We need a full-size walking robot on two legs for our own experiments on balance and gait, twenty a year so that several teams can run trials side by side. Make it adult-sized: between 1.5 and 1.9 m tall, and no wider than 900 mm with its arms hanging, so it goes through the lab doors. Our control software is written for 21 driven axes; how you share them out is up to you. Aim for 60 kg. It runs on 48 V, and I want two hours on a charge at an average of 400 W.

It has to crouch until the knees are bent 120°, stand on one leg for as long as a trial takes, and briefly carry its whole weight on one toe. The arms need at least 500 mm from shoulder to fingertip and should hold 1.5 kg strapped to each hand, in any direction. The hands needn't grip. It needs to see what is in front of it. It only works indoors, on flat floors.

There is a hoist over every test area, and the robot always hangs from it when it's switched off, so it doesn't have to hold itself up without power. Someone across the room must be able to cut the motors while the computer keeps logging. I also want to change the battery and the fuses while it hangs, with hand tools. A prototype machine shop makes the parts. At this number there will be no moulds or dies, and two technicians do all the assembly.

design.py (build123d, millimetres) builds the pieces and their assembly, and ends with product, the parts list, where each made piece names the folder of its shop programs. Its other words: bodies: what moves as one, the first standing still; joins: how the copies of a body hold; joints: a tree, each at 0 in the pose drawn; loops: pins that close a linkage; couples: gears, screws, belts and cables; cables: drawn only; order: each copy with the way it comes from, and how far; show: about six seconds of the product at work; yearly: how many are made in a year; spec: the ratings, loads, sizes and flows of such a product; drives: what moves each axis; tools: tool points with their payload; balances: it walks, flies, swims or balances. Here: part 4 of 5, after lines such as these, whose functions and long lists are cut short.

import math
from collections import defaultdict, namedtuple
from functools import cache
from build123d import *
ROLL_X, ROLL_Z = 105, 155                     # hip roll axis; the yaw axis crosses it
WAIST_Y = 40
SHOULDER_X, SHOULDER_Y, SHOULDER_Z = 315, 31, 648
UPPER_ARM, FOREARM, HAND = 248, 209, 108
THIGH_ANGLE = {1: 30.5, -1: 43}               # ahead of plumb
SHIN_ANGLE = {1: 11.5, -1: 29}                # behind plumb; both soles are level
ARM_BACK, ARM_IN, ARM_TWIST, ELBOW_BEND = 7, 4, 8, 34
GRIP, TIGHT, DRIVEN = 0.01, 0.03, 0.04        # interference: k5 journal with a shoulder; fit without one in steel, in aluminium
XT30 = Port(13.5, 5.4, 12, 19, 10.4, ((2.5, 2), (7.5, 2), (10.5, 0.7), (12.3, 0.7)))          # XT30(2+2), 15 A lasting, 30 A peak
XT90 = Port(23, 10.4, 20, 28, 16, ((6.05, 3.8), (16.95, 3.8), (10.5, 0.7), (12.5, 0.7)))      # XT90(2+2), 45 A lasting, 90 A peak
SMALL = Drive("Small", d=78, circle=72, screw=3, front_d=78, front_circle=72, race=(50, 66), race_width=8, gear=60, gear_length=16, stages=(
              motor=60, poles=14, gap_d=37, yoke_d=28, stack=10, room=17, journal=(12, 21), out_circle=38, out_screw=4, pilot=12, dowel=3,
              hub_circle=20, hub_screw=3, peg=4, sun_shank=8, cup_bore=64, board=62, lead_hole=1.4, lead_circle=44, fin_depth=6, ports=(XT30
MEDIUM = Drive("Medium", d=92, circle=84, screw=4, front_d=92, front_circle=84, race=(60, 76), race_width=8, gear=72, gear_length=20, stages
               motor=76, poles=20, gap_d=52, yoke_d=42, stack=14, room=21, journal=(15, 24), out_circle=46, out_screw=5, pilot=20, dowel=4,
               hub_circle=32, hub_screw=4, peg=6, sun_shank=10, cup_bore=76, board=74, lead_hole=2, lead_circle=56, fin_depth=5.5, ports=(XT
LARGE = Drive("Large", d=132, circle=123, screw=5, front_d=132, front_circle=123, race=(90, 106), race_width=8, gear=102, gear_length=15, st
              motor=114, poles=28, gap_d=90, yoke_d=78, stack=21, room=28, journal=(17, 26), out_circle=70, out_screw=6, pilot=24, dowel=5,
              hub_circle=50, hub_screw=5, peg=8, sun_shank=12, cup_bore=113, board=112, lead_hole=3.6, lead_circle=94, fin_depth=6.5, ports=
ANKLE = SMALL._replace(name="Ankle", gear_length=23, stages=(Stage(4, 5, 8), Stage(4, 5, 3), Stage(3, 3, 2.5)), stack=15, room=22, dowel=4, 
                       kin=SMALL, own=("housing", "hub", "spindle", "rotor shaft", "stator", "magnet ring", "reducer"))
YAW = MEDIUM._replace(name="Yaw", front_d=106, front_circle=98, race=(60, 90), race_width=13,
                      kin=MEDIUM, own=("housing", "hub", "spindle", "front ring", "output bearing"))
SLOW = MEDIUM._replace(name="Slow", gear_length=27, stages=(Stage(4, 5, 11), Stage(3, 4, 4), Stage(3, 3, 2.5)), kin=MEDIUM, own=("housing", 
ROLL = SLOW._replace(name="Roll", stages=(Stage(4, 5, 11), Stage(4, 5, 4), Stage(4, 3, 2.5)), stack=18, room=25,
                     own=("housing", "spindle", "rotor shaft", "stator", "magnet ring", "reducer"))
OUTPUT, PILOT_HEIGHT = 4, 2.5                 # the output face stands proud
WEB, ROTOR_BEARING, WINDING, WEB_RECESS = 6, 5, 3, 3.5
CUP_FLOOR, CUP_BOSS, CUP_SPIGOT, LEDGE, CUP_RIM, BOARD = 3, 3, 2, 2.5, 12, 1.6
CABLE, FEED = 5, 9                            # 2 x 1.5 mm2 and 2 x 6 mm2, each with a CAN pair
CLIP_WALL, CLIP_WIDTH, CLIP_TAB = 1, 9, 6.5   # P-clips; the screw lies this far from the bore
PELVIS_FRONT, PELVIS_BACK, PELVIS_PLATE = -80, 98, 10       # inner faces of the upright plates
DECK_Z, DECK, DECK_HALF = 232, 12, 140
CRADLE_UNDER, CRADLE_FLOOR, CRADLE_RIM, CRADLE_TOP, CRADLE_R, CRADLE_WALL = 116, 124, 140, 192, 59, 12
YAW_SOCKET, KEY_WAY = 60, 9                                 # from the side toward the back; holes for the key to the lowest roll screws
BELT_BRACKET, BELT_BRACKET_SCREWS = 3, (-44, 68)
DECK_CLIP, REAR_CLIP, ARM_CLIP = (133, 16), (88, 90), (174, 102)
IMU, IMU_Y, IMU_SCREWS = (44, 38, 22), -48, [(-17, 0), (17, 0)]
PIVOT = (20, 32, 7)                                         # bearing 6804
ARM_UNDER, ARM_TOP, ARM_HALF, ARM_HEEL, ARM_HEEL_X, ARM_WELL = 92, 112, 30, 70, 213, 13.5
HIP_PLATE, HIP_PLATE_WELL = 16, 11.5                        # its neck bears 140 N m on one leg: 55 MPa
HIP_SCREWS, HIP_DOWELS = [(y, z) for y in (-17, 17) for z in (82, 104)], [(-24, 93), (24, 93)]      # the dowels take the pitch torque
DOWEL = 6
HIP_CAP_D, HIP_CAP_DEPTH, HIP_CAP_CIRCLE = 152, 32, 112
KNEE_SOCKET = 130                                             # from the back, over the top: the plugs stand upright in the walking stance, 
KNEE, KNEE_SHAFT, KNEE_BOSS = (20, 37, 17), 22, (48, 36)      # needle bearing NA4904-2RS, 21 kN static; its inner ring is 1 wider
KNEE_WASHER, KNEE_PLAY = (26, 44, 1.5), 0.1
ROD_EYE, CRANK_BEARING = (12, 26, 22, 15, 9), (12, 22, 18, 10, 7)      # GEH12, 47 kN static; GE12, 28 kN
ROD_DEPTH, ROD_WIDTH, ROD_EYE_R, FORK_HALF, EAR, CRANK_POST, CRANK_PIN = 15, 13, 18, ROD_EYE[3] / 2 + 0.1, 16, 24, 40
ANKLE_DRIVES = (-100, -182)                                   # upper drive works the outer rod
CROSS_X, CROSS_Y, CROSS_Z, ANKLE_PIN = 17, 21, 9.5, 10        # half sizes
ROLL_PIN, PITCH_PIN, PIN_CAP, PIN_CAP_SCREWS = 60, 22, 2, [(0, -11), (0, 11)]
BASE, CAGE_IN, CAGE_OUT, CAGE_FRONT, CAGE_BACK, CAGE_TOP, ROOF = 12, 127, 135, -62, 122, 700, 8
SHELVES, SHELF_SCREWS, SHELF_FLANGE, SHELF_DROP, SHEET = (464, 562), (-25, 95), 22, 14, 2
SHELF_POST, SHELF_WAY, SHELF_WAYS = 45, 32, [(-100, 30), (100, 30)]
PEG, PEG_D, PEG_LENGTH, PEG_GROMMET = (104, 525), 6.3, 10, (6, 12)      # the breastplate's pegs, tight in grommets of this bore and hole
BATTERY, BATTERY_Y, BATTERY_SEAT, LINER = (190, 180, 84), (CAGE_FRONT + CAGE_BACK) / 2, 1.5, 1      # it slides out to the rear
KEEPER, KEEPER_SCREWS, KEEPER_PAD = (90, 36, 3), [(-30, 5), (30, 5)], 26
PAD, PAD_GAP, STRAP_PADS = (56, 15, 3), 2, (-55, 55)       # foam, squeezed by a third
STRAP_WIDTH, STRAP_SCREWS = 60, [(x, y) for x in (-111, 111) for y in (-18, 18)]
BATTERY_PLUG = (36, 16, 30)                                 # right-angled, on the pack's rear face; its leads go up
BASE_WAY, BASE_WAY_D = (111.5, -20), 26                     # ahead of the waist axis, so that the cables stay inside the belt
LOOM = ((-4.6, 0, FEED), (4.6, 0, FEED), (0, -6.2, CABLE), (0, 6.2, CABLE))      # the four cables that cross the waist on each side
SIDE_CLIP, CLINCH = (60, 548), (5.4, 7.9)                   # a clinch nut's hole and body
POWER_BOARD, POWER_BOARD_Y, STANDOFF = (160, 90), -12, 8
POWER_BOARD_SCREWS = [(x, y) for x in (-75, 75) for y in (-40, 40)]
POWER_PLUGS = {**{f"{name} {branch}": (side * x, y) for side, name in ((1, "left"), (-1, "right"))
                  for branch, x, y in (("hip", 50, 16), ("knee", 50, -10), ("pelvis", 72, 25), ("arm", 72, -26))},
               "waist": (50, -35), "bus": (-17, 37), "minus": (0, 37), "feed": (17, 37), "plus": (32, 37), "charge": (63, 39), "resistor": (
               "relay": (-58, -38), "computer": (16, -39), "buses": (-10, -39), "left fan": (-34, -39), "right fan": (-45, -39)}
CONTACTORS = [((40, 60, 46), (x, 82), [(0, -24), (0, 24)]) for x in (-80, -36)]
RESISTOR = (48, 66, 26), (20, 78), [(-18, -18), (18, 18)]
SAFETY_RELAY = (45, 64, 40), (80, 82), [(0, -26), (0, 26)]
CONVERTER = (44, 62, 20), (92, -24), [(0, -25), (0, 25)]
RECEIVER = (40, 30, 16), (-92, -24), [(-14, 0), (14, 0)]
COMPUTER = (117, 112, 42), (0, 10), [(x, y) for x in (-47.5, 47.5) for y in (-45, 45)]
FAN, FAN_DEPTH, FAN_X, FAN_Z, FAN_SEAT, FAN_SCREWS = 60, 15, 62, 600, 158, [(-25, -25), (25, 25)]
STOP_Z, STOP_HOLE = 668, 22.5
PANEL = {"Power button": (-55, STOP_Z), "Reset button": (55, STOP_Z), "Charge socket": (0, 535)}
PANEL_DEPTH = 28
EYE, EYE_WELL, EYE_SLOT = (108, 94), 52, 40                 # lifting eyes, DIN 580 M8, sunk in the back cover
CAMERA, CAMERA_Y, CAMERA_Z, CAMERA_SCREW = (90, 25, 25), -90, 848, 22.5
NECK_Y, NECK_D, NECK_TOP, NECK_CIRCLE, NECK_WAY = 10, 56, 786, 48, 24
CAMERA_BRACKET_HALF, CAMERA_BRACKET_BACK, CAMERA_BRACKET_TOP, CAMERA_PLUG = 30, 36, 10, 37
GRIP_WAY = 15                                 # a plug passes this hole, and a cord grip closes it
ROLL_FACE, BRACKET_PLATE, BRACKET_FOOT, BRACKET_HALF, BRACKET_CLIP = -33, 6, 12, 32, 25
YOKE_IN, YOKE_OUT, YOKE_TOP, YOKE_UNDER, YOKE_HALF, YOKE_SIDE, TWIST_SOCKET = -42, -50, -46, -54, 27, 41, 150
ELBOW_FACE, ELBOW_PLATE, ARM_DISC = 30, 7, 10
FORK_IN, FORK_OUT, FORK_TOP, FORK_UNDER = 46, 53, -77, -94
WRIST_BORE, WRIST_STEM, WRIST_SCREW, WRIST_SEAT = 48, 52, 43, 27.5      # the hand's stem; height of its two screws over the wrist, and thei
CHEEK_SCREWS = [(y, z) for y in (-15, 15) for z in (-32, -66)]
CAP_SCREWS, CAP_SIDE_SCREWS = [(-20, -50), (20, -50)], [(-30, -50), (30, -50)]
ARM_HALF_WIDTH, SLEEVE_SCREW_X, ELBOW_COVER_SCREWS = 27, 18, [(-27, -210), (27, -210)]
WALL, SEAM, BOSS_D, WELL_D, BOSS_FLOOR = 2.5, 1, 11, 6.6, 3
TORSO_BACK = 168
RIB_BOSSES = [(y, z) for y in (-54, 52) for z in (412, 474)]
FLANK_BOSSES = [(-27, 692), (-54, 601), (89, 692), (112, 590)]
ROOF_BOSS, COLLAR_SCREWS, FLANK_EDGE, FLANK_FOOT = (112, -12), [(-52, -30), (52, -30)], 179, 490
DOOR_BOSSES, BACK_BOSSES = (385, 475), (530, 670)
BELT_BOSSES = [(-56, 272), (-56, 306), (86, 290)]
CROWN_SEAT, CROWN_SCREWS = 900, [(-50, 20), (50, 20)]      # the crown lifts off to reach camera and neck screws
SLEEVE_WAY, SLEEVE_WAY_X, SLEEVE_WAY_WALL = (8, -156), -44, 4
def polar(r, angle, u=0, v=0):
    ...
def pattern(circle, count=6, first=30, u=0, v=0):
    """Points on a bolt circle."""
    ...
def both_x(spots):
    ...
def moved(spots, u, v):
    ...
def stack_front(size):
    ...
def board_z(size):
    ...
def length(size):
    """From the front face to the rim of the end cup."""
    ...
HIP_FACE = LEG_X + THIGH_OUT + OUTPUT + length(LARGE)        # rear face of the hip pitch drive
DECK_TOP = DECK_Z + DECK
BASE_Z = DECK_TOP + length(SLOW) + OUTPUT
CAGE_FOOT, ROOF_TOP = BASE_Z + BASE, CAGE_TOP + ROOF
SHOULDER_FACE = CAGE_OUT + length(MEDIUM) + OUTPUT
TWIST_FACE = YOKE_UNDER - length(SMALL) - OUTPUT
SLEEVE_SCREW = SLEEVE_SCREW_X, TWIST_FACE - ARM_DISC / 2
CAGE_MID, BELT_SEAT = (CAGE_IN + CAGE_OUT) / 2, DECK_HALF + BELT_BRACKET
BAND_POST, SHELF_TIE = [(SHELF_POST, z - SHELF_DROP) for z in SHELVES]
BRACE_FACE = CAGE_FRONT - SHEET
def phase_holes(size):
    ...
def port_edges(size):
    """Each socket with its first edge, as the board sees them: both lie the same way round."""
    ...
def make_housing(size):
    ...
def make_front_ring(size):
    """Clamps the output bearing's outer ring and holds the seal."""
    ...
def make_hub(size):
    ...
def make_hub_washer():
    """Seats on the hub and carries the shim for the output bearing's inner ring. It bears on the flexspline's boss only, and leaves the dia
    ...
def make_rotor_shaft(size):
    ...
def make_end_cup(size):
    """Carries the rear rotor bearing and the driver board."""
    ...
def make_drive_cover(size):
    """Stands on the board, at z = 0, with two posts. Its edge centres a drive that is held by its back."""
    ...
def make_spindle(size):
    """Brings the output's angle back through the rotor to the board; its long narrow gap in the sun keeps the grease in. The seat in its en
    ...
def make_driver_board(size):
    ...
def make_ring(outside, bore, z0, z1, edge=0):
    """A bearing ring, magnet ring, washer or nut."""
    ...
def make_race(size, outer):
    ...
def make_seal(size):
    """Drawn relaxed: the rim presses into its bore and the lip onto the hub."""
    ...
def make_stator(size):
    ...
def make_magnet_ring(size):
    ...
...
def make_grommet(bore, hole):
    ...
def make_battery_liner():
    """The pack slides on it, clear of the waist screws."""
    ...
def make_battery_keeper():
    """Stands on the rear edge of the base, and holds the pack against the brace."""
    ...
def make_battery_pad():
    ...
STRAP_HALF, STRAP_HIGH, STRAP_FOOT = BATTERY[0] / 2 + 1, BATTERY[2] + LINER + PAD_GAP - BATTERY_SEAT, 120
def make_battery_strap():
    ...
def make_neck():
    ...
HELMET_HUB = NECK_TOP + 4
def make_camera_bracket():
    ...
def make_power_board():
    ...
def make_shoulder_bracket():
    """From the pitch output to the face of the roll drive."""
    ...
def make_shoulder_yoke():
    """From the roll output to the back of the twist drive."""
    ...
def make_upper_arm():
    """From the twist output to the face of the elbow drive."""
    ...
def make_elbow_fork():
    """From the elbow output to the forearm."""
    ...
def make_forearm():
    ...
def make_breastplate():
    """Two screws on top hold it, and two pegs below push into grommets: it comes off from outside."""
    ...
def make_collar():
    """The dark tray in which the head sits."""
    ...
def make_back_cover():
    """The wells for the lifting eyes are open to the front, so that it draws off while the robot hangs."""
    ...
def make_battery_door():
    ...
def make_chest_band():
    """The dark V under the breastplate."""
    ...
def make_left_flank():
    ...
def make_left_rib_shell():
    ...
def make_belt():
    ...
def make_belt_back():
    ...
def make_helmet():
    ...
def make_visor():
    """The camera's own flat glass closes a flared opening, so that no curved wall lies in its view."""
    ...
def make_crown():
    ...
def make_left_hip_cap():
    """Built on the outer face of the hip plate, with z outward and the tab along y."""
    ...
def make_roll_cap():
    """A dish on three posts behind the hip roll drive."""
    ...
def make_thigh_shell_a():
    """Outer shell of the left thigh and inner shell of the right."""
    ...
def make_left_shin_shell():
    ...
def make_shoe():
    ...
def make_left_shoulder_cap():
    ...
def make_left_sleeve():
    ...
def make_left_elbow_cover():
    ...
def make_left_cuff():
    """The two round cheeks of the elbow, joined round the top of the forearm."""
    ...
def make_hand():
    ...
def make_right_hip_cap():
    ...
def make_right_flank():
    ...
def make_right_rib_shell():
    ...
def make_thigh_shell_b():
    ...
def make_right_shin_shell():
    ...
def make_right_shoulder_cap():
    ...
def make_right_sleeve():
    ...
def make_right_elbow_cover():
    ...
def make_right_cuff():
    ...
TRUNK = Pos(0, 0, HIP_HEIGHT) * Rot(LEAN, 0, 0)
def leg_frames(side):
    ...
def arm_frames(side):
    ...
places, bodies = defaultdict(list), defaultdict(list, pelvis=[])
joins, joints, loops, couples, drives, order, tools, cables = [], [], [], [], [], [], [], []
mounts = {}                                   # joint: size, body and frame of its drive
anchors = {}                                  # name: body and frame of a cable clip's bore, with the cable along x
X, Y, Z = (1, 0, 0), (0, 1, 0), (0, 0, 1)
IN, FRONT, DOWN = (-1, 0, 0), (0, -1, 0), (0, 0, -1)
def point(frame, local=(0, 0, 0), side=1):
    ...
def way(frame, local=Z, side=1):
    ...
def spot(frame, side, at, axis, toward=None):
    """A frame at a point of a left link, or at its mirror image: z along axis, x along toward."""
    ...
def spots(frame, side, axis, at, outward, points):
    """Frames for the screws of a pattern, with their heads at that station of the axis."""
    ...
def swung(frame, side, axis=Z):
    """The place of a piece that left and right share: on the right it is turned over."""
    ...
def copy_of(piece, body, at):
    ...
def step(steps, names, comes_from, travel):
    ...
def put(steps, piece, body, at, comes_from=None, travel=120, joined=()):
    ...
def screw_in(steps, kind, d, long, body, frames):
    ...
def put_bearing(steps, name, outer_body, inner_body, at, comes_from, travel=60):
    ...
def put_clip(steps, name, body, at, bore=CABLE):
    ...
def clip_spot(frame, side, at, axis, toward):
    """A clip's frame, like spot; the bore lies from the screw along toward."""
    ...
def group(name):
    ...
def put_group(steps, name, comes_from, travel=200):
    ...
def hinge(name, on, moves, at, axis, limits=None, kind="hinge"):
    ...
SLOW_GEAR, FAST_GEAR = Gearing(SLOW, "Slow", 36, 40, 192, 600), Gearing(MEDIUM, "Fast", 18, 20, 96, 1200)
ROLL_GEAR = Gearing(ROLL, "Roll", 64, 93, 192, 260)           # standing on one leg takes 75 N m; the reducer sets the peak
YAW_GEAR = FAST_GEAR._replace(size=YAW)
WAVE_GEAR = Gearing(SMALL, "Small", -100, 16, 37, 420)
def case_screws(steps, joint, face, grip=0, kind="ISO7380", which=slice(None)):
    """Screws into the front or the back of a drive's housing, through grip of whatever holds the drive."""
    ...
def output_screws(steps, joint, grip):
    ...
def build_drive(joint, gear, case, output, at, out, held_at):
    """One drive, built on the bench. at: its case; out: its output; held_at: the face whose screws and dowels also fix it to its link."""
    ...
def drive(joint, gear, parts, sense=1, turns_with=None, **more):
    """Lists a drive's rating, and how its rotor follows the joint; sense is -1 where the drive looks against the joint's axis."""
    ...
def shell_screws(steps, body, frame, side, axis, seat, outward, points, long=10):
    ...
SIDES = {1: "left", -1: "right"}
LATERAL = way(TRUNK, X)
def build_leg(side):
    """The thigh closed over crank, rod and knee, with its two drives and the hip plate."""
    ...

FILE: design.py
def build_arm(side):
    name, arm = SIDES[side], arm_frames(side)
    shoulder, yoke, upper, fore = (f"{name} {link}" for link in ("shoulder", "shoulder yoke", "upper arm", "forearm"))
    pitch_face, roll_face, twist_face, elbow_face = (SHOULDER_FACE - OUTPUT, SHOULDER_Y, SHOULDER_Z), (0, ROLL_FACE, 0), (0, 0, TWIST_FACE + OUTPUT), (ELBOW_FACE, 0, 0)
    parts = [build_drive(name + " shoulder pitch", FAST_GEAR, "torso", shoulder, spot(TRUNK, side, pitch_face, X, DOWN), spot(arm.shoulder, side, (pitch_face[0] - SHOULDER_X, 0, 0), X, Y), "back"),
             build_drive(name + " shoulder roll", WAVE_GEAR, shoulder, yoke, spot(arm.shoulder, side, roll_face, FRONT, IN), spot(arm.yoke, side, roll_face, FRONT, Z), "front"),
             build_drive(name + " arm twist", WAVE_GEAR, yoke, upper, spot(arm.yoke, side, twist_face, DOWN, (*polar(1, TWIST_SOCKET), 0)), spot(arm.upper, side, twist_face, DOWN, X), "back"),
             build_drive(name + " elbow", WAVE_GEAR, upper, fore, spot(arm.upper * Pos(0, 0, -UPPER_ARM), side, elbow_face, X, Z), spot(arm.fore, side, elbow_face, X, Z), "front")]

    steps = group(fore)
    fork_frame = swung(arm.fore, side)
    tube = put(steps, "Forearm", fore, arm.fore)
    put(steps, "Hand", fore, arm.fore * Pos(0, 0, -FOREARM), way(arm.fore, DOWN), 70)
    for end in (1, -1):
        screw_in(steps, "TAPPING", 4.8, 16, fore, spots(arm.fore, 1, "x", end * WRIST_SEAT, end, [(0, WRIST_SCREW - FOREARM)]))
    put(steps, "Elbow fork", fore, fork_frame, None, 30, [(tube, "glue")])

    steps = group(upper)
    put(steps, "Shoulder yoke", yoke, arm.yoke)
    put_clip(steps, yoke, yoke, clip_spot(arm.yoke, side, (-YOKE_SIDE, *CAP_SIDE_SCREWS[0]), IN, Y), 2 * CABLE)
    put_group(steps, name + " arm twist drive", way(arm.yoke, DOWN), 30)
    case_screws(steps, name + " arm twist", "back", YOKE_TOP - YOKE_UNDER)
    put(steps, "Upper arm", upper, swung(arm.upper, side), way(arm.upper, DOWN), 30)
    output_screws(steps, name + " arm twist", ARM_DISC)
    sleeve = put(steps, f"{name.title()} sleeve", upper, arm.upper, way(arm.upper, DOWN), 230)
    for end in (1, -1):
        shell_screws(steps, upper, arm.upper, side, "y", end * ARM_HALF_WIDTH, end, [SLEEVE_SCREW], 8)
    put(steps, "Sleeve grip", upper, spot(arm.upper, side, (SLEEVE_WAY_X, *SLEEVE_WAY), X), way(arm.upper, IN, side), 12, [(sleeve, "press")])
    put_group(steps, name + " elbow drive", way(arm.upper, IN, side), 100)
    case_screws(steps, name + " elbow", "front", ELBOW_PLATE)
    put(steps, f"{name.title()} elbow cover", upper, arm.upper, way(arm.upper, DOWN), 160)
    shell_screws(steps, upper, arm.upper, side, "x", ELBOW_FACE + ELBOW_PLATE, 1, ELBOW_COVER_SCREWS)
    put_group(steps, fore, way(arm.fore, X, side), 120)
    output_screws(steps, name + " elbow", FORK_OUT - ELBOW_FACE - OUTPUT - 7)
    put(steps, f"{name.title()} cuff", fore, arm.fore, way(arm.fore, DOWN), 380)
    shell_screws(steps, fore, arm.fore, side, "x", FORK_OUT, 1, CHEEK_SCREWS)

    hinge(name + " shoulder pitch", "torso", shoulder, point(arm.shoulder), LATERAL, (-170 - ARM_BACK, 60 - ARM_BACK))
    hinge(name + " shoulder roll", shoulder, yoke, point(arm.shoulder), way(arm.shoulder, (0, -side, 0)), (ARM_IN - 5, ARM_IN + 120))
    hinge(name + " arm twist", yoke, upper, point(arm.upper), way(arm.upper, (0, 0, side)), (ARM_TWIST - 90, ARM_TWIST + 90))
    hinge(name + " elbow", upper, fore, point(arm.fore), way(arm.fore, X), (ELBOW_BEND - 120, ELBOW_BEND))
    for joint, gear, motor, sense in zip(("shoulder pitch", "shoulder roll", "arm twist", "elbow"), (FAST_GEAR, WAVE_GEAR, WAVE_GEAR, WAVE_GEAR), parts, (side, side, -side, side)):
        drive(f"{name} {joint}", gear, motor, sense)
    tools.append({"on": f"Hand-{len(places['Hand'])}", "at": point(arm.fore, (0, 0, -FOREARM - HAND / 2)), "payload_kg": 1.5})


def build_pelvis():
    up, down, front, back = (way(TRUNK, v) for v in (Z, DOWN, FRONT, Y))
    face = spot(TRUNK, 1, (0, WAIST_Y, BASE_Z - OUTPUT), Z, X)
    waist = build_drive("waist", SLOW_GEAR, "pelvis", "torso", face, face, "back")
    hinge("waist", "pelvis", "torso", point(face), up, (-45, 45))
    drive("waist", SLOW_GEAR, waist)
    for side, name in SIDES.items():
        roll, yaw = spot(TRUNK, side, (ROLL_X, ROLL_OUTPUT + OUTPUT, ROLL_Z), FRONT, Z), spot(TRUNK, side, (ROLL_X, 0, CRADLE_FLOOR), DOWN, X)
        # The whole inward roll is free only while the other leg is out of the way.
        hinge(name + " hip roll", "pelvis", name + " cradle", point(roll), way(TRUNK, (0, -side, 0)), (-20, 35))
        hinge(name + " hip yaw", name + " cradle", name + " hip", point(yaw), way(TRUNK, (0, 0, side)), (-40, 40))
        drive(name + " hip roll", ROLL_GEAR, build_drive(name + " hip roll", ROLL_GEAR, "pelvis", name + " cradle", roll, roll, "front"), side)
        drive(name + " hip yaw", YAW_GEAR, build_drive(name + " hip yaw", YAW_GEAR, name + " cradle", name + " hip", yaw * Rot(0, 0, -YAW_SOCKET * side), yaw, "front"), -side)

    steps = group("deck")
    put(steps, "Deck", "pelvis", TRUNK)
    put_group(steps, "waist drive", up, 30)
    case_screws(steps, "waist", "back", DECK, "ISO4762")
    put(steps, "Inertial unit", "pelvis", TRUNK * Pos(0, IMU_Y, DECK_TOP), None, 30)
    screw_in(steps, "ISO4762", 3, 16, "pelvis", spots(TRUNK, 1, "z", DECK_Z, -1, moved(IMU_SCREWS, 0, IMU_Y)))
    for side, name in SIDES.items():
        put_clip(steps, name + " deck", "pelvis", clip_spot(TRUNK, side, (*DECK_CLIP, DECK_TOP), Z, IN), 2 * FEED)
        put_clip(steps, name + " deck rear", "pelvis", clip_spot(TRUNK, side, (*REAR_CLIP, DECK_TOP), Z, X), 2 * CABLE)
        put(steps, "Belt bracket", "pelvis", TRUNK * Pos(DECK_HALF if side > 0 else -BELT_SEAT, 0, 0), way(TRUNK, X, side), 20)
        screw_in(steps, "ISO7380", 4, 10, "pelvis", spots(TRUNK, side, "x", BELT_SEAT, 1, [(y, DECK_Z + DECK / 2) for y in BELT_BRACKET_SCREWS]))

    steps = group("pelvis")
    put(steps, "Pelvis back", "pelvis", TRUNK)
    pivots = []
    for side, name in SIDES.items():
        cradle, frame = name + " cradle", TRUNK * Pos(side * ROLL_X, 0, 0)
        put_group(steps, name + " hip roll drive", back, 40)
        case_screws(steps, name + " hip roll", "front", PELVIS_PLATE)
        put(steps, "Cradle", cradle, frame, front, 40)
        output_screws(steps, name + " hip roll", ROLL_OUTPUT - CRADLE_BACK + CRADLE_WALL)
        put_clip(steps, cradle, cradle, clip_spot(TRUNK, side, (ROLL_X, CRADLE_BACK - CRADLE_WALL / 2, CRADLE_TOP), Z, FRONT))
        put_group(steps, name + " hip yaw drive", up, 140)
        case_screws(steps, name + " hip yaw", "front", CRADLE_FLOOR - CRADLE_UNDER)
        arm = put(steps, "Yaw arm", name + " hip", swung(frame, side), down, 40)
        for at in spots(TRUNK, side, "x", HIP_FACE - 8, 1, HIP_DOWELS):
            put(steps, "Dowel 6x16", name + " hip", at, None, 20, [(arm, "glue")])
        put_clip(steps, name + " hip", name + " hip", clip_spot(TRUNK, side, (ARM_CLIP[0], ARM_HALF, ARM_CLIP[1]), Y, X), 2 * FEED)
        output_screws(steps, name + " hip yaw", CRADLE_FLOOR - OUTPUT - ARM_UNDER - ARM_WELL)
        outer, _ = put_bearing(steps, "Pivot bearing", "pelvis", cradle, spot(frame, 1, (0, PELVIS_FRONT, ROLL_Z), FRONT), front, 20)
        pivots.append(outer)
        put(steps, "Roll cap", "pelvis", mounts[name + " hip roll"][2] * Pos(0, 0, -length(ROLL)) * Rot(0, 0, 60) * Rot(180, 0, 0), back, 30)
        case_screws(steps, name + " hip roll", "back", 4, which=slice(0, None, 2))
    put_group(steps, "deck", up, 60)
    screw_in(steps, "ISO4762", 5, 16, "pelvis", spots(TRUNK, 1, "y", PELVIS_BACK + PELVIS_PLATE - 5.5, 1, DECK_HOLES))
    put(steps, "Pelvis front", "pelvis", TRUNK, front, 30, [(outer, "glue") for outer in pivots])
    screw_in(steps, "ISO4762", 5, 16, "pelvis", spots(TRUNK, 1, "y", PELVIS_FRONT - PELVIS_PLATE + 5.5, -1, DECK_HOLES))
    for side, name in SIDES.items():
        nose = spot(TRUNK, side, (ROLL_X, PELVIS_FRONT - PIVOT[2], ROLL_Z), FRONT)
        put(steps, "Pivot washer", name + " cradle", nose, None, 15)
        screw_in(steps, "ISO7380", 8, 16, name + " cradle", [nose * Pos(0, 0, 2)])


BRACE_SEAT, KEEPER_SEAT = spot(TRUNK, 1, (0, CAGE_FRONT, 0), FRONT), spot(TRUNK, 1, (0, CAGE_BACK, BASE_Z), Y, IN)


def build_torso_groups():
    below = (*[("Contactor", unit) for unit in CONTACTORS], ("Brake resistor", RESISTOR), ("Safety relay", SAFETY_RELAY))
    above = (("Computer", COMPUTER), ("Converter", CONVERTER), ("Stop receiver", RECEIVER))
    for level, z, units in zip(("power shelf", "computer shelf"), SHELVES, (below, above)):
        steps, top = group(level), TRUNK * Pos(0, 0, z)
        shelf = put(steps, "Shelf", "torso", top)
        for side in SIDES:
            for at in spots(top, side, "x", CAGE_IN - SHEET, -1, [(y, -SHELF_DROP) for y in SHELF_SCREWS]) + spots(top, side, "y", CAGE_FRONT + SHEET, 1, [(SHELF_POST, -SHELF_DROP)]):
                put(steps, "Clinch nut", "torso", at, None, 10, [(shelf, "press")])
        step(steps, [copy_of("Grommet", "torso", top * Pos(*at)) for at in SHELF_WAYS], way(top), 10)
        for piece, (_, place, fixings) in units:
            put(steps, piece, "torso", top * Pos(*place), None, 60)
            screw_in(steps, "ISO7380", 3, 8, "torso", spots(top, 1, "z", -SHEET, -1, moved(fixings, *place)))
        if z == SHELVES[0]:
            posts = moved(POWER_BOARD_SCREWS, 0, POWER_BOARD_Y)
            step(steps, [copy_of("Standoff", "torso", top * Pos(*post)) for post in posts], way(top), 20)
            screw_in(steps, "ISO7380", 3, 5, "torso", spots(top, 1, "z", -SHEET, -1, posts))
            put(steps, "Power board", "torso", top * Pos(0, POWER_BOARD_Y, STANDOFF), None, 60)
            screw_in(steps, "ISO7380", 3, 5, "torso", spots(top, 1, "z", STANDOFF + BOARD, 1, posts))
    steps = group("back cover")
    cover = put(steps, "Back cover", "torso", TRUNK)
    for x in (-FAN_X, FAN_X):
        put(steps, "Fan", "torso", spot(TRUNK, 1, (x, FAN_SEAT, FAN_Z), FRONT), None, 120)
        screw_in(steps, "TAPPING", 2.9, 22, "torso", spots(TRUNK, 1, "y", FAN_SEAT - FAN_DEPTH, -1, moved(FAN_SCREWS, x, FAN_Z)))
    button = spot(TRUNK, 1, (0, TORSO_BACK, STOP_Z), Y)
    put(steps, "Stop button", "torso", button, None, 50)
    put(steps, "Stop button nut", "torso", button * Pos(0, 0, -WALL - 4), way(button, DOWN), 50)
    for piece, (x, z) in PANEL.items():
        at = spot(TRUNK, 1, (x, TORSO_BACK, z), Y)
        put(steps, piece, "torso", at, None, 40)
        put(steps, "Panel nut", "torso", at * Pos(0, 0, -WALL - 4), way(at, DOWN), 40)
    steps = group("cage roof")
    roof = put(steps, "Cage roof", "torso", TRUNK)
    put(steps, "Roof grip", "torso", TRUNK * Pos(0, NECK_Y, CAGE_TOP), None, 20, [(roof, "press")])
    put(steps, "Neck", "torso", TRUNK * Pos(0, NECK_Y, ROOF_TOP), None, 20)
    screw_in(steps, "ISO4762", 4, 16, "torso", spots(TRUNK, 1, "z", CAGE_TOP, -1, NECK_HOLES))
    steps, strap = group("strap"), TRUNK * Pos(0, BATTERY_Y, CAGE_FOOT)
    hoop = put(steps, "Battery strap", "torso", strap)
    for x in STRAP_PADS:
        put(steps, "Battery pad", "torso", spot(strap, 1, (x, 0, STRAP_HIGH), DOWN, Y), None, 20, [(hoop, "glue")])
    steps = group("keeper")
    keeper = put(steps, "Battery keeper", "torso", KEEPER_SEAT)
    put(steps, "Battery pad", "torso", spot(KEEPER_SEAT, 1, (0, KEEPER_PAD, 0), DOWN), None, 20, [(keeper, "glue")])
    steps = group("brace")
    brace = put(steps, "Cage brace", "torso", BRACE_SEAT)
    put(steps, "Battery pad", "torso", spot(BRACE_SEAT, 1, (0, BASE_Z + KEEPER_PAD, 0), DOWN), None, 20, [(brace, "glue")])
    step(steps, [copy_of("Peg grommet", "torso", BRACE_SEAT * Pos(*at, SHEET)) for at in both_x([PEG])], way(BRACE_SEAT), 10)
    steps = group("helmet")
    helmet = put(steps, "Helmet", "torso", TRUNK)
    put(steps, "Visor", "torso", TRUNK, way(TRUNK, FRONT), 120, [(helmet, "glue")])
    steps = group("camera")
    bracket = put(steps, "Camera bracket", "torso", TRUNK)
    put(steps, "Camera grip", "torso", TRUNK * Pos(0, NECK_Y, HELMET_HUB), None, 10, [(bracket, "press")])
    put(steps, "Depth camera", "torso", spot(TRUNK, 1, (0, CAMERA_Y, CAMERA_Z), FRONT), None, 20)
    screw_in(steps, "ISO7380", 3, 6, "torso", spots(TRUNK, 1, "y", CAMERA_Y + SHEET, 1, both_x([(CAMERA_SCREW, CAMERA_Z)])))
    for side, name in SIDES.items():
        steps = group(name + " cage side")
        put(steps, "Cage side", "torso", TRUNK * Pos(side * CAGE_MID, 0, 0))
        put_group(steps, name + " shoulder pitch drive", way(TRUNK, X, side), 30)
        case_screws(steps, name + " shoulder pitch", "back", CAGE_OUT - CAGE_IN, "ISO4762")
        put_clip(steps, name + " cage side", "torso", clip_spot(TRUNK, side, (CAGE_OUT, *SIDE_CLIP), X, Z))
    steps = group("cage")
    base = put(steps, "Cage base", "torso", TRUNK)
    for side, name in SIDES.items():
        put(steps, "Base grip", "torso", spot(TRUNK, side, (*BASE_WAY, BASE_Z), Z), None, 20, [(base, "press")])
        put_group(steps, name + " cage side", way(TRUNK), 20)
    screw_in(steps, "ISO4762", 4, 16, "torso", spots(TRUNK, 1, "z", BASE_Z + 4.5, -1, CAGE_HOLES))

def build_robot():
    build_pelvis()
    for side in SIDES:
        build_leg(side)
        build_arm(side)
    build_torso_groups()
    up, down, front, back = (way(TRUNK, v) for v in (Z, DOWN, FRONT, Y))
    put_group(order, "pelvis", up)
    for side, name in SIDES.items():
        outward = way(TRUNK, X, side)
        order.append({"put": [f"@{name} leg"], "path": [list(Vector(towards) * far) for towards, far in ((outward, 60), (down, 30), (outward, 270))]})
        screw_in(order, "ISO4762", 6, 20, name + " hip", spots(TRUNK, side, "x", HIP_FACE + HIP_PLATE - 6.5, 1, HIP_SCREWS))
        put(order, f"{name.title()} hip cap", name + " hip", spot(TRUNK, side, (HIP_FACE + HIP_PLATE, 0, 0), X, (0, side, 0)), None, 60)
        shell_screws(order, name + " hip", TRUNK, side, "x", HIP_FACE + HIP_PLATE, 1, pattern(HIP_CAP_CIRCLE, 4, 45))
    put_group(order, "cage", up, 40)
    output_screws(order, "waist", BASE - 7)
    put_group(order, "strap", up, 400)
    screw_in(order, "ISO4762", 4, 10, "torso", spots(TRUNK, 1, "z", CAGE_FOOT + SHEET, 1, moved(STRAP_SCREWS, 0, BATTERY_Y)))
    for level, z in zip(("power shelf", "computer shelf"), SHELVES):
        put_group(order, level, back, 200)
        for side in SIDES:
            screw_in(order, "ISO4762", 4, 14, "torso", spots(TRUNK, side, "x", CAGE_OUT, 1, [(y, z - SHELF_DROP) for y in SHELF_SCREWS]))
    put_group(order, "cage roof", up, 30)
    screw_in(order, "ISO4762", 4, 16, "torso", spots(TRUNK, 1, "z", ROOF_TOP, 1, CAGE_HOLES))
    put_group(order, "brace", front, 30)
    screw_in(order, "ISO4762", 4, 10, "torso", spots(TRUNK, 1, "y", BRACE_FACE, -1, BRACE_HOLES + both_x([SHELF_TIE])))
    put(order, "Collar", "torso", TRUNK, up, 130)
    screw_in(order, "ISO7380", 3, 10, "torso", spots(TRUNK, 1, "z", ROOF_TOP + BOSS_FLOOR, 1, COLLAR_SCREWS))
    put(order, "Chest band", "torso", TRUNK, front, 60)
    screw_in(order, "ISO7380", 4, 10, "torso", spots(TRUNK, 1, "y", BRACE_FACE - BOSS_FLOOR, -1, both_x([BAND_POST])))
    for side, name in SIDES.items():
        for shell, bosses in ((" flank", FLANK_BOSSES), (" rib shell", RIB_BOSSES)):
            put(order, name.title() + shell, "torso", TRUNK, way(TRUNK, X, side), 140)
            shell_screws(order, "torso", TRUNK, side, "x", CAGE_OUT, 1, bosses)
    put(order, "Breastplate", "torso", TRUNK, front, 260)
    shell_screws(order, "torso", TRUNK, 1, "z", ROOF_TOP, 1, both_x([ROOF_BOSS]))
    step(order, [copy_of("Eye bolt", "torso", TRUNK * Pos(*eye, ROOF_TOP)) for eye in both_x([EYE])], up, 80)
    put_group(order, "back cover", way(TRUNK, (0, 1, 0.2)), 130)
    put(order, "Battery liner", "torso", TRUNK * Pos(0, 0, CAGE_FOOT - BATTERY_SEAT), back, 240)
    put(order, "Battery", "torso", TRUNK * Pos(0, BATTERY_Y, CAGE_FOOT - BATTERY_SEAT + LINER), back, 240)
    put_group(order, "keeper", back, 20)
    screw_in(order, "ISO7380", 4, 10, "torso", [KEEPER_SEAT * Pos(*hole, KEEPER[2]) for hole in KEEPER_SCREWS])
    put(order, "Battery door", "torso", TRUNK, back, 60)
    shell_screws(order, "torso", TRUNK, 1, "y", CAGE_BACK, 1, both_x([(CAGE_MID, z) for z in DOOR_BOSSES + BACK_BOSSES]), 8)
    put(order, "Belt", "pelvis", TRUNK, front, 240)
    put(order, "Belt back", "pelvis", TRUNK, back, 100)
    put_group(order, "helmet", up, 80)
    order.append({"put": ["@camera"], "path": [list(Vector(towards) * far) for towards, far in ((up, 4), (back, 30), (up, 160))]})
    screw_in(order, "ISO4762", 4, 16, "torso", spots(TRUNK, 1, "z", HELMET_HUB + SHEET, 1, NECK_HOLES))
    put(order, "Crown", "torso", TRUNK, up, 60)
    screw_in(order, "TAPPING", 2.9, 13, "torso", spots(TRUNK, 1, "z", CROWN_SEAT + BOSS_FLOOR, 1, CROWN_SCREWS))
    for side, name in SIDES.items():
        arm, shoulder, yoke = arm_frames(side), name + " shoulder", name + " shoulder yoke"
        shell_screws(order, "pelvis", TRUNK, side, "x", BELT_SEAT, 1, BELT_BOSSES, 6)
        put(order, "Shoulder bracket", shoulder, swung(arm.shoulder, side, Y), way(TRUNK, X, side), 30)
        output_screws(order, name + " shoulder pitch", BRACKET_FOOT)
        put_clip(order, shoulder, shoulder, clip_spot(arm.shoulder, side, (SHOULDER_FACE - SHOULDER_X + BRACKET_FOOT / 2, BRACKET_HALF, -BRACKET_CLIP), Y, X), 2 * CABLE)
        put_group(order, name + " shoulder roll drive", way(arm.shoulder, Y), 100)
        case_screws(order, name + " shoulder roll", "front", BRACKET_PLATE)
        put_group(order, name + " upper arm", way(arm.shoulder, FRONT), 130)
        output_screws(order, name + " shoulder roll", ROLL_FACE - OUTPUT - YOKE_OUT - 4.5)
        put(order, f"{name.title()} shoulder cap", yoke, arm.yoke, None, 140)
        shell_screws(order, yoke, arm.yoke, side, "y", YOKE_OUT, -1, CAP_SCREWS[:1], 8)
        shell_screws(order, yoke, arm.yoke, side, "x", YOKE_SIDE, 1, CAP_SIDE_SCREWS, 8)


# ================================================================ Harness
# Rails
#   48 V pack, 80 A fuse, plug for 70 A lasting and 140 A peak: two cores of 16 mm2 to the power board's M5 terminals. The power button on the back switches the pack.
#   48 V motor bus, 8 A walking, 60 A lasting and 140 A for a second, which the controller shares out: through both contactors, then a fuse for each branch.
#   48 V logic, 5 A fuse, live while the pack is on: converter, two fans of 0.04 A, safety relay and stop receiver.      Charge socket: 15 A fuse.
#   12 V, 10 A, from the converter: computer 5 A.      5 V, 1.5 A, from the computer's USB: camera and inertial unit.
# Branches; each is a high-flex FEP cable with a CAN pair, and no fuse is rated above the plugs behind it
#   hip, each side: 6 mm2, XT90, 40 A fuse: hip pitch, 37 A at rated torque and full speed.
#   knee, each side: the same to the knee; from there a 15 A fuse on its board and 1.5 mm2, XT30: outer crank, inner crank, 6 A each.
#   pelvis, each side: 1.5 mm2, XT30, 15 A fuse: hip roll, hip yaw, 10 A each.      waist: the same, for its one drive.
#   arm, each side: the same: shoulder pitch 10 A, shoulder roll, arm twist and elbow 4.5 A each.      The controller keeps these branches within 15 A rms and 30 A peak.
# Six CAN buses reach the computer through the power board: each leg's two feeds, both pelvis branches, each arm, the waist. A last drive's spare plug holds the terminator.
# Each cable is held in a clip or grip on both sides of every joint that it crosses, and the plugs are staked with silicone.
# Between them it is cut for the joint's whole range, with bends of three diameters; the arm's loops hang in the armpit.
# Each motor hangs on its own driver board by three sleeved phase leads, with its thermistor's pair along the middle one; both encoders sit on that board.
# Above 57 V the power board's chopper, which lives on the motor bus, burns what the motors give back in the brake resistor, up to 2.2 kW.
# Its branch has a 15 A fuse, which passes the 300 J of a hard stop, and opens within a second, 2 kJ, on the 32 to 36 A of a shorted chopper.
# The resistor's thermostat lies in the first channel of the stop chain: a lesser, lasting fault drops both contactors, and the safety relay tells the computer.
# Stop chain: two channels, each through one contact of the stop button and one relay of the stop receiver, to the safety relay, which feeds the coils of two contactors
# in series. It stays off until the reset button is pressed with both mirror contacts shut, and tells the computer, which keeps running and enables no drive unasked.
# No drive has a brake: the hoist stays hooked to both eye bolts, through a fall arrester, whenever the motors are live.
# Plain slings bridge the arrester before the robot is hung up and switched off.
PHASE_LEAD = {SMALL.motor: 2, MEDIUM.motor: 2.5, LARGE.motor: 4.5}


def via(body, frame, side, *points):
    """Stations of a cable on a link: (x, y, z), or (x, y, z, direction)."""
    return [(body, point(frame, p[:3], side), way(frame, p[3], side) if len(p) > 3 else None) for p in points]


def cable(d, *legs, finish="black rubber"):
    """Where a station has no direction, the cable takes the mean of the way it comes and the way it goes."""
    stations = [station for leg in legs for station in leg]
    spans = [(Vector(b[1]) - Vector(a[1])).normalized() for a, b in zip(stations, stations[1:])]
    means = [list((a + b).normalized()) for a, b in zip([spans[0], *spans], [*spans, spans[-1]])]
    cables.append({"d": d, "finish": finish, "through": [[body, at, direction or mean] for (body, at, direction), mean in zip(stations, means)]})


def socket(joint, port, heading):
    """One of a drive's two plugs, 0 or 1; heading is X where the cable leaves it, IN where it arrives. A feed's plug turns its cable along the case."""
    size, body, at = mounts[joint][:3]
    kind, edge = port_edges(size)[port]
    end, y, top = size.board / 2 + kind.reach, -edge - kind.width / 2, board_z(size) - BOARD
    return via(body, at, 1, (end - 7, y, top, DOWN) if kind is XT90 else (end, y, top - kind.height / 2, heading))


def clipped(name, heading, aside=0):
    """Through a clip; heading is X or IN, and aside moves one of two cables that share it."""
    return via(*anchors[name], 1, *[(end * heading[0] * CLIP_WIDTH / 2, aside, 0, heading) for end in (-1, 1)])


def loom(side):
    """The stations of the four cables that run together from the lower shelf, through the base's grip and a loop for the waist, to the deck's clip."""
    (x, y), name = BASE_WAY, SIDES[side]
    torso, pelvis = (lambda *p, body=body: via(body, TRUNK, side, *p) for body in ("torso", "pelvis"))
    middle = [*torso((*SHELF_WAYS[1], SHELVES[0], DOWN), (110, 5, 418, (0.15, -0.55, -1)), (x, y, CAGE_FOOT + 3, DOWN), (x, y, BASE_Z - 3, DOWN), (88, -38, 281, (-0.8, -0.6, -0.35))),
              *pelvis((64, -70, 270, (0, -1, -0.1)), (96, -102, 265, X), (128, -70, 262, Y)), *clipped(name + " deck", (X, IN)[side < 0])]
    across, strands = Vector(way(TRUNK, X, side)), [[] for _ in LOOM]
    for body, at, heading in middle:
        along = Vector(heading)
        across = (across - along * across.dot(along)).normalized()
        for strand, (u, v, _) in zip(strands, LOOM):
            strand.append((body, list(Vector(at) + across * u + along.cross(across) * (v * side)), heading))
    return strands


def board_plug(name, heading=Z, rise=14):
    """A plug on the power board, with the straight run above it."""
    x, y = POWER_PLUGS[name]
    stations = [(x, y + POWER_BOARD_Y, SHELVES[0] + STANDOFF + BOARD + up, heading) for up in (0, rise)]
    return via("torso", TRUNK, 1, *stations[::heading[2]])


def unit_face(unit, shelf, dx=0, dy=0, heading=DOWN):
    """A terminal on top of a bought unit."""
    (_, _, high), (x, y), _ = unit
    return via("torso", TRUNK, 1, (x + dx, y + dy, SHELVES[shelf] + high, heading))


def panel_back(name, heading=Y):
    x, z = PANEL[name]
    return via("torso", TRUNK, 1, (x, TORSO_BACK - PANEL_DEPTH, z, heading))


def wire_limbs(side):
    name, leg, arm = SIDES[side], leg_frames(side), arm_frames(side)
    torso, pelvis, cradle, hip = (lambda *p, body=body: via(body, TRUNK, side, *p) for body in ("torso", "pelvis", name + " cradle", name + " hip"))
    thigh, shin = (lambda *p, body=body, frame=frame: via(f"{name} {body}", frame, side, *p) for body, frame in (("thigh", leg.thigh), ("shin", leg.shin)))
    shoulder, yoke, upper = (lambda *p, body=body, frame=frame: via(f"{name} {body}", frame, side, *p) for body, frame in zip(("shoulder", "shoulder yoke", "upper arm"), arm))
    along, against = (X, IN)[::side]          # through a clip, whose mirror image is the same clip turned round
    leave, reach = (lambda joint, port, heading=heading: socket(f"{name} {joint}", port * side < 0, heading) for heading in (X, IN))
    knee_strand, hip_strand, pelvis_strand, _ = loom(side)
    over_case = lambda *stations: [(x, *polar(r, angle)) for x, r, angle in stations]
    knee_bow = 18 + (THIGH_ANGLE[side] + SHIN_ANGLE[side]) / 2.5          # the slack stands out behind the thigh as the knee bends

    cable(FEED, board_plug(name + " hip", rise=24), torso((77, 18, 526)), hip_strand, pelvis((128, 96, 257), (150, 124, 236), (192, 122, 190)), hip((202, 70, 156)),
          clipped(name + " hip", against, FEED / 2), hip((193, 67, 52 - 4 * side), (199, 77, 15 - 7 * side)), socket(name + " hip pitch", 0, IN))
    cable(FEED, board_plug(name + " knee", rise=24), torso((72, 4, 532)), knee_strand, pelvis((116, 98, 257), (138, 131, 234), (182, 128, 186)), hip((191, 72, 156)),
          clipped(name + " hip", against, -FEED / 2), hip((184, 78, 62), (194, 122, 2)), thigh((58, 108, 4), (20, 78, 4, IN)), clipped(name + " thigh feed", along),
          thigh(*over_case((-52, 73, 26), (-56, 72, 60), (-60, 74, KNEE_SOCKET - 27 + 5 * side))), socket(name + " knee", 0, IN))
    cable(CABLE, board_plug(name + " pelvis"), torso((86, 16, 508)), pelvis_strand, pelvis((104, 62, 251)), clipped(name + " deck rear", against, CABLE / 2), pelvis((102, 140, 243), (98, 178, 230)), reach("hip roll", 1))
    cable(CABLE, leave("hip roll", -1), pelvis((110, 178, 234), (94, 138, 246)), clipped(name + " deck rear", along, -CABLE / 2), pelvis((88, 58, 246), (68, 46, 228)), cradle((64, 64, 205)), clipped(name + " cradle", against),
          cradle((134, 74, 195)), reach("hip yaw", 1))
    cable(CABLE, socket(name + " knee", 1, X), thigh(*over_case((-82, 94, KNEE_SOCKET - 9 - 9 * side), (-72, 84, 76), (-70, 71, 36), (-62, 72, 0)),
                                                     (-36, 74, -26), (-8, 62, -38), (0, 26, -68)), *[clipped(f"{name} thigh {k}", against) for k in (0, 1)],
          thigh((10, knee_bow, -202), (-10, knee_bow - 4, -236), (0, 0, -270)), shin((0, 21, -10), (-5, 27, -32)), clipped(name + " shin", along), shin((-6, 52, -76), (-18, 78, -90), (-34, 72, -94)), reach("outer crank", 1))
    cable(CABLE, leave("outer crank", -1), shin((-28, 68, -116), (0, 68, -141), (28, 68, -166)), reach("inner crank", -1))

    cable(CABLE, board_plug(name + " arm"), torso((92, -26, 512), (126, 8, 518), (142, 22, 550)), reach("shoulder pitch", -1))
    cable(CABLE, leave("shoulder pitch", 1), torso((141, 40, 570)), clipped(name + " cage side", along), torso((156, 80, 564), (180, 56, 590), (210, 31, 598, X)),
          shoulder((-84, 0, -70), (-84, 26, -84)), clipped(name + " shoulder", along, -CABLE / 2), reach("shoulder roll", -1))
    cable(CABLE, leave("shoulder roll", 1), clipped(name + " shoulder", against, CABLE / 2), shoulder((-82, 42, -70), (-84, 40, -122), (-82, 14, -146)), yoke((-72, -12, -118), (-58, -15, -82)),
          clipped(name + " shoulder yoke", along, CABLE / 2), yoke((-62, -4, -30), (-68, 26, -48)), reach("arm twist", 1))
    cable(CABLE, leave("arm twist", -1), yoke((-76, 18, -40), (-64, -12, -21)), clipped(name + " shoulder yoke", against, -CABLE / 2), yoke((-58, -30, -80)),
          upper((-56, -26, -124), (-58, -22, -176, DOWN), (-69, -7, -195), (-80, 8, -176, Z), (-61, *SLEEVE_WAY, X),
                (SLEEVE_WAY_X - 3, *SLEEVE_WAY, X), (SLEEVE_WAY_X + SLEEVE_WAY_WALL + 3, *SLEEVE_WAY, X), (-21, 8, -172, DOWN)), reach("elbow", 1))


def wire_trunk():
    torso, pelvis = (lambda *p, body=body: via(body, TRUNK, 1, *p) for body in ("torso", "pelvis"))
    plug_y, plug_top = BATTERY_Y + (BATTERY[1] + BATTERY_PLUG[1]) / 2, CAGE_FOOT - BATTERY_SEAT + LINER + BATTERY[2] - 4
    computer, first, second, red = SHELVES[1] + COMPUTER[0][2] / 2, *CONTACTORS, "#c0281e rubber"
    front, back = (COMPUTER[1][1] + sign * COMPUTER[0][1] / 2 for sign in (-1, 1))
    cable(CABLE, board_plug("waist"), torso((70, -24, 520), (98, 28, 500)), loom(1)[3], pelvis((100, 46, 254)), socket("waist", 0, IN))
    for name, x, finish in (("plus", 10, red), ("minus", 0, "black rubber")):
        cable(8, torso((x, plug_y, plug_top, Z), (x, plug_y, 484, Z), (x, 98, 514, FRONT), (POWER_PLUGS[name][0], 52, 514, FRONT)), board_plug(name, DOWN), finish=finish)
    cable(8, board_plug("feed"), torso((-4, 34, 536), (-56, 66, 544)), unit_face(first, 0, -4, 16), finish=red)
    cable(8, unit_face(first, 0, -4, -8, Z), torso((-58, 86, 534)), unit_face(second, 0, 4, 16), finish=red)
    cable(8, unit_face(second, 0, 4, -8, Z), torso((-25, 50, 534)), board_plug("bus", DOWN), finish=red)
    cable(CABLE, board_plug("resistor"), torso((-16, 42, 512)), unit_face(RESISTOR, 0, -14, -20))
    cable(3, unit_face(RESISTOR, 0, 14, 4, Z), torso((46, 82, 518, X)), unit_face(SAFETY_RELAY, 0, -16, 0))
    cable(3, board_plug("relay"), torso((-40, -40, 514), (30, 10, 524), (58, 46, 520)), unit_face(SAFETY_RELAY, 0, -16, -24))
    for unit, dx in ((first, -16), (second, -8)):
        cable(4, unit_face(SAFETY_RELAY, 0, dx, 26, Z), torso((40, 116 + dx / 2, 528 - dx / 2), (-14, 116 + dx / 2, 534 - dx / 2)), unit_face(unit, 0, 12, 26))
    cable(4, unit_face(SAFETY_RELAY, 0, 0, 26, Z), torso((72, 122, 540), (24, 128, 580), (6, 112, 636), (0, 116, 662), (0, TORSO_BACK - 36, STOP_Z, Y)))
    cable(3, unit_face(SAFETY_RELAY, 0, 8, 26, Z), torso((92, 122, 544), (96, 124, 600), (72, 118, 652), (58, 124, 666)), panel_back("Reset button"))
    cable(4, unit_face(SAFETY_RELAY, 0, 16, 26, Z), torso((102, 122, 548), (80, 112, 590), (-40, 90, 596), (-84, 40, 604)), unit_face(RECEIVER, 1, 0, 6))
    cable(3, unit_face(SAFETY_RELAY, 0, 16, -16, Z), torso((100, 44, 530), (100, 30, 562, Z), (88, 30, 582), (COMPUTER[0][0] / 2, 30, computer, IN)))
    cable(3, torso((-10, plug_y, plug_top, Z), (-14, 130, 520), (-24, 126, 600), (-42, 118, 652), (-52, 124, 666)), panel_back("Power button"))
    cable(CABLE, board_plug("charge"), torso((52, 50, 520), (24, 100, 534)), panel_back("Charge socket"))
    cable(4, board_plug("converter"), torso((30, -54, 512), (62, -76, 536), (86, -82, 612), (96, -63, 646, Y), (94, -43, 618)), unit_face(CONVERTER, 1, 0, -18))
    for name, d in (("computer", 4), ("buses", 5)):
        x = POWER_PLUGS[name][0]
        cable(d, board_plug(name), torso((x, -60, 516), (x, -76, 546), (x, -70, computer - 6), (x, front, computer, Y)))
    for side, name in SIDES.items():
        x = POWER_PLUGS[name + " fan"][0]
        cable(2.5, board_plug(name + " fan"), torso((x, -20, 544), (side * 30, 60, 554), (side * FAN_X, 126, 552), (side * FAN_X, FAN_SEAT - FAN_DEPTH / 2, FAN_Z - FAN / 2, Z)))
    cable(CABLE, torso((0, back, computer, Y), (0, 88, 606), (0, 60, 650), (0, NECK_Y, 696, Z), (0, NECK_Y, 800, Z), (20, -24, CAMERA_Z - 8), (CAMERA_PLUG, CAMERA_Y, CAMERA_Z, FRONT)))
    cable(CABLE, torso((-COMPUTER[0][0] / 2, 30, computer, IN), (-86, 30, 580), (-100, 32, 556, DOWN)), loom(-1)[3],
          pelvis((-98, 46, 254), (-72, 18, 252), (-56, -34, 254), (-IMU[0] / 2, IMU_Y, DECK_TOP + IMU[2] / 2, X)))
    for size, body, at, *_ in mounts.values():
        for hole in phase_holes(size):
            cable(PHASE_LEAD[size.motor], via(body, at, 1, (*hole, stack_front(size) - size.stack - WINDING), (*hole, board_z(size))), finish="#d8d2c4 rubber")


build_robot()
wire_trunk()
for side in SIDES:
    wire_limbs(side)


def copies(piece, shape):
    return [at * shape for at in places[piece]]


if __name__ == "__main__":
    assembly = Compound(children=[
        *copies("Breastplate", make_breastplate()),  # Breastplate
        *copies("Back cover", make_back_cover()),  # Back cover
        *copies("Battery door", make_battery_door()),  # Battery door
        *copies("Left rib shell", make_left_rib_shell()),  # Left rib shell
        *copies("Right rib shell", make_right_rib_shell()),  # Right rib shell
        *copies("Belt", make_belt()),  # Belt
        *copies("Belt back", make_belt_back()),  # Belt back
        *copies("Helmet", make_helmet()),  # Helmet
        *copies("Left hip cap", make_left_hip_cap()),  # Left hip cap
        *copies("Right hip cap", make_right_hip_cap()),  # Right hip cap
        *copies("Roll cap", make_roll_cap()),  # Roll cap
        *copies("Thigh shell A", make_thigh_shell_a()),  # Thigh shell A
        *copies("Thigh shell B", make_thigh_shell_b()),  # Thigh shell B
        *copies("Left shin shell", make_left_shin_shell()),  # Left shin shell
        *copies("Right shin shell", make_right_shin_shell()),  # Right shin shell
        *copies("Shoe", make_shoe()),  # Shoe
        *copies("Left shoulder cap", make_left_shoulder_cap()),  # Left shoulder cap
        *copies("Right shoulder cap", make_right_shoulder_cap()),  # Right shoulder cap
        *copies("Left sleeve", make_left_sleeve()),  # Left sleeve
        *copies("Right sleeve", make_right_sleeve()),  # Right sleeve
        *copies("Left elbow cover", make_left_elbow_cover()),  # Left elbow cover
        *copies("Right elbow cover", make_right_elbow_cover()),  # Right elbow cover
        *copies("Left cuff", make_left_cuff()),  # Left cuff
        *copies("Right cuff", make_right_cuff()),  # Right cuff
        *copies("Hand", make_hand()),  # Hand
        *copies("Collar", make_collar()),  # Collar
        *copies("Chest band", make_chest_band()),  # Chest band
        *copies("Left flank", make_left_flank()),  # Left flank
        *copies("Right flank", make_right_flank()),  # Right flank
        *copies("Visor", make_visor()),  # Visor
        *copies("Crown", make_crown()),  # Crown
        *copies("Pelvis back", make_pelvis_back()),  # Pelvis back
        *copies("Pelvis front", make_pelvis_front()),  # Pelvis front
        *copies("Deck", make_deck()),  # Deck
        *copies("Belt bracket", make_belt_bracket()),  # Belt bracket
        *copies("Cradle", make_cradle()),  # Cradle
        *copies("Yaw arm", make_yaw_arm()),  # Yaw arm
        *copies("Hip plate", make_hip_plate()),  # Hip plate
        *copies("Outer thigh", make_outer_thigh()),  # Outer thigh
        *copies("Inner thigh", make_inner_thigh()),  # Inner thigh
        *copies("Knee crank", make_knee_crank()),  # Knee crank
        *copies("Crank cheek", make_crank_cheek()),  # Crank cheek
        *copies("Knee rod", make_knee_rod()),  # Knee rod
        *copies("Left shin", make_left_shin()),  # Left shin
        *copies("Right shin", make_right_shin()),  # Right shin
        *copies("Ankle crank", make_ankle_crank()),  # Ankle crank
        *copies("Ankle block", make_ankle_block()),  # Ankle block
        *copies("Foot plate", make_foot_plate()),  # Foot plate
        *copies("Cage base", make_cage_base()),  # Cage base
        *copies("Cage side", make_cage_side()),  # Cage side
        *copies("Cage roof", make_cage_roof()),  # Cage roof
        *copies("Cage brace", make_cage_brace()),  # Cage brace
        *copies("Neck", make_neck()),  # Neck
        *copies("Shoulder bracket", make_shoulder_bracket()),  # Shoulder bracket
        *copies("Shoulder yoke", make_shoulder_yoke()),  # Shoulder yoke
        *copies("Upper arm", make_upper_arm()),  # Upper arm
        *copies("Elbow fork", make_elbow_fork()),  # Elbow fork
        *copies("Forearm", make_forearm()),  # Forearm
        *copies("Long ankle rod", make_ankle_rod(ANKLE_DRIVES[0])),  # Long ankle rod
        *copies("Short ankle rod", make_ankle_rod(ANKLE_DRIVES[1])),  # Short ankle rod
        *copies("Knee shaft", make_knee_shaft()),  # Knee shaft
        *copies("Heel shaft", make_heel_shaft()),  # Heel shaft
        *copies("Crank stud", make_crank_stud()),  # Crank stud
        *copies("Ankle cross", make_ankle_cross()),  # Ankle cross
        *copies("Ankle pin cap", make_pin_cap()),  # Ankle pin cap
        *copies("Sole", make_sole()),  # Sole
        *copies("Battery pad", make_battery_pad()),  # Battery pad
        *copies("Battery keeper", make_battery_keeper()),  # Battery keeper
        *copies("Battery liner", make_battery_liner()),  # Battery liner
        *copies("Shelf", make_shelf()),  # Shelf
        *copies("Battery strap", make_battery_strap()),  # Battery strap
        *copies("Camera bracket", make_camera_bracket()),  # Camera bracket
        *copies("Power board", make_power_board()),  # Power board
        *copies("Hub washer", make_hub_washer()),  # Hub washer
        *copies("Small housing", make_housing(SMALL)),  # Small housing
        *copies("Small front ring", make_front_ring(SMALL)),  # Small front ring
        *copies("Small hub", make_hub(SMALL)),  # Small hub
        *copies("Small end cup", make_end_cup(SMALL)),  # Small end cup
        *copies("Small rotor shaft", make_rotor_shaft(SMALL)),  # Small rotor shaft
        *copies("Small cover", make_drive_cover(SMALL)),  # Small cover
        *copies("Small spindle", make_spindle(SMALL)),  # Small spindle
        *copies("Small driver board", make_driver_board(SMALL)),  # Small driver board
        *copies("Medium housing", make_housing(MEDIUM)),  # Medium housing
        *copies("Medium front ring", make_front_ring(MEDIUM)),  # Medium front ring
        *copies("Medium hub", make_hub(MEDIUM)),  # Medium hub
        *copies("Medium end cup", make_end_cup(MEDIUM)),  # Medium end cup
        *copies("Medium rotor shaft", make_rotor_shaft(MEDIUM)),  # Medium rotor shaft
        *copies("Medium cover", make_drive_cover(MEDIUM)),  # Medium cover
        *copies("Medium spindle", make_spindle(MEDIUM)),  # Medium spindle
        *copies("Medium driver board", make_driver_board(MEDIUM)),  # Medium driver board
        *copies("Large housing", make_housing(LARGE)),  # Large housing
        *copies("Large front ring", make_front_ring(LARGE)),  # Large front ring
        *copies("Large hub", make_hub(LARGE)),  # Large hub
        *copies("Large end cup", make_end_cup(LARGE)),  # Large end cup
        *copies("Large rotor shaft", make_rotor_shaft(LARGE)),  # Large rotor shaft
        *copies("Large cover", make_drive_cover(LARGE)),  # Large cover
        *copies("Large spindle", make_spindle(LARGE)),  # Large spindle
        *copies("Large driver board", make_driver_board(LARGE)),  # Large driver board
        *copies("Ankle housing", make_housing(ANKLE)),  # Ankle housing
        *copies("Ankle hub", make_hub(ANKLE)),  # Ankle hub
        *copies("Ankle rotor shaft", make_rotor_shaft(ANKLE)),  # Ankle rotor shaft
        *copies("Ankle spindle", make_spindle(ANKLE)),  # Ankle spindle
        *copies("Yaw housing", make_housing(YAW)),  # Yaw housing
        *copies("Yaw front ring", make_front_ring(YAW)),  # Yaw front ring
        *copies("Yaw hub", make_hub(YAW)),  # Yaw hub
        *copies("Yaw spindle", make_spindle(YAW)),  # Yaw spindle
        *copies("Slow housing", make_housing(SLOW)),  # Slow housing
        *copies("Slow spindle", make_spindle(SLOW)),  # Slow spindle
        *copies("Roll housing", make_housing(ROLL)),  # Roll housing
        *copies("Roll rotor shaft", make_rotor_shaft(ROLL)),  # Roll rotor shaft
        *copies("Roll spindle", make_spindle(ROLL)),  # Roll spindle
        *copies("Camera grip", make_cord_grip(GRIP_WAY, SHEET)),  # Camera grip
        *copies("Roof grip", make_cord_grip(GRIP_WAY, ROOF)),  # Roof grip
        *copies("Base grip", make_cord_grip(BASE_WAY_D, BASE, LOOM)),  # Base grip
        *copies("Sleeve grip", make_cord_grip(GRIP_WAY, SLEEVE_WAY_WALL)),  # Sleeve grip
        *copies("Cable clip 5", make_clip(CABLE)),  # Cable clip 5
        *copies("Cable clip 9", make_clip(FEED)),  # Cable clip 9
        *copies("Cable clip 10", make_clip(2 * CABLE)),  # Cable clip 10
        *copies("Cable clip 18", make_clip(2 * FEED)),  # Cable clip 18
        *copies("Grommet", make_grommet(SHELF_WAY - 6, SHELF_WAY)),  # Grommet
        *copies("Peg grommet", make_grommet(*PEG_GROMMET)),  # Peg grommet
        *copies("Small stator", make_stator(SMALL)),  # Small stator
        *copies("Small magnet ring", make_magnet_ring(SMALL)),  # Small magnet ring
        *copies("Small output bearing outer ring", make_race(SMALL, True)),  # Small output bearing outer ring
        *copies("Small output bearing inner ring", make_race(SMALL, False)),  # Small output bearing inner ring
        *copies("Small seal", make_seal(SMALL)),  # Small seal
        *copies("Small shim", make_shim(SMALL)),  # Small shim
        *copies("Small encoder ring", make_encoder_ring(SMALL)),  # Small encoder ring
        *copies("Medium stator", make_stator(MEDIUM)),  # Medium stator
        *copies("Medium magnet ring", make_magnet_ring(MEDIUM)),  # Medium magnet ring
        *copies("Medium output bearing outer ring", make_race(MEDIUM, True)),  # Medium output bearing outer ring
        *copies("Medium output bearing inner ring", make_race(MEDIUM, False)),  # Medium output bearing inner ring
        *copies("Medium seal", make_seal(MEDIUM)),  # Medium seal
        *copies("Medium shim", make_shim(MEDIUM)),  # Medium shim
        *copies("Medium encoder ring", make_encoder_ring(MEDIUM)),  # Medium encoder ring
        *copies("Large stator", make_stator(LARGE)),  # Large stator
        *copies("Large magnet ring", make_magnet_ring(LARGE)),  # Large magnet ring
        *copies("Large output bearing outer ring", make_race(LARGE, True)),  # Large output bearing outer ring
        *copies("Large output bearing inner ring", make_race(LARGE, False)),  # Large output bearing inner ring
        *copies("Large seal", make_seal(LARGE)),  # Large seal
        *copies("Large shim", make_shim(LARGE)),  # Large shim

        *copies("Large encoder ring", make_encoder_ring(LARGE)),  # Large encoder ring
        *copies("Ankle stator", make_stator(ANKLE)),  # Ankle stator
        *copies("Ankle magnet ring", make_magnet_ring(ANKLE)),  # Ankle magnet ring
        *copies("Roll stator", make_stator(ROLL)),  # Roll stator
        *copies("Roll magnet ring", make_magnet_ring(ROLL)),  # Roll magnet ring
        *copies("Yaw output bearing outer ring", make_race(YAW, True)),  # Yaw output bearing outer ring
        *copies("Yaw output bearing inner ring", make_race(YAW, False)),  # Yaw output bearing inner ring
        *copies("Small circular spline", make_ring_gear(SMALL)),  # Small circular spline
        *copies("Small wave generator", make_input_gear(SMALL)),  # Small wave generator
        *copies("Small flexspline", make_flexspline()),  # Small flexspline
        *copies("Slow ring gear", make_ring_gear(SLOW)),  # Slow ring gear
        *copies("Slow sun", make_input_gear(SLOW)),  # Slow sun
        *copies("Slow carrier", make_carrier(SLOW)),  # Slow carrier
        *copies("Roll ring gear", make_ring_gear(ROLL)),  # Roll ring gear
        *copies("Roll sun", make_input_gear(ROLL)),  # Roll sun
        *copies("Roll carrier", make_carrier(ROLL)),  # Roll carrier
        *copies("Fast ring gear", make_ring_gear(MEDIUM)),  # Fast ring gear
        *copies("Fast sun", make_input_gear(MEDIUM)),  # Fast sun
        *copies("Fast carrier", make_carrier(MEDIUM)),  # Fast carrier
        *copies("Large ring gear", make_ring_gear(LARGE)),  # Large ring gear
        *copies("Large sun", make_input_gear(LARGE)),  # Large sun
        *copies("Large carrier", make_carrier(LARGE)),  # Large carrier
        *copies("Ankle ring gear", make_ring_gear(ANKLE)),  # Ankle ring gear
        *copies("Ankle sun", make_input_gear(ANKLE)),  # Ankle sun
        *copies("Ankle carrier", make_carrier(ANKLE)),  # Ankle carrier
        *copies("Drive socket", make_socket(XT30)),  # Drive socket
        *copies("Feed socket", make_socket(XT90)),  # Feed socket
        *copies("Gap pad", make_gap_pad()),  # Gap pad
        *copies("Dowel 6x16", make_pin(DOWEL, 16, 0.6)),  # Dowel 6x16
        *copies("Knee pin", make_pin(ROD_EYE[0], 2 * EAR, 1.2)),  # Knee pin
        *copies("Crank pin", make_pin(ROD_EYE[0], CRANK_PIN, 1.2)),  # Crank pin
        *copies("Ankle roll pin", make_pin(ANKLE_PIN, ROLL_PIN, 1)),  # Ankle roll pin
        *copies("Ankle pitch pin", make_pull_dowel()),  # Ankle pitch pin
        *copies("Knee bearing outer ring", make_ring(KNEE[1], 25.06, 0, KNEE[2], 0.3)),  # Knee bearing outer ring
        *copies("Knee bearing inner ring", make_ring(25, KNEE[0], -0.5, KNEE[2] + 0.5, 0.3)),  # Knee bearing inner ring
        *copies("Knee washer", make_ring(KNEE_WASHER[1], KNEE_WASHER[0], 0, KNEE_WASHER[2])),  # Knee washer
        *copies("Rod bearing outer ring", make_ball_ring(ROD_EYE, True)),  # Rod bearing outer ring
        *copies("Rod bearing inner ring", make_ball_ring(ROD_EYE, False, -GRIP)),  # Rod bearing inner ring
        *copies("Crank bearing outer ring", make_ball_ring(CRANK_BEARING, True)),  # Crank bearing outer ring
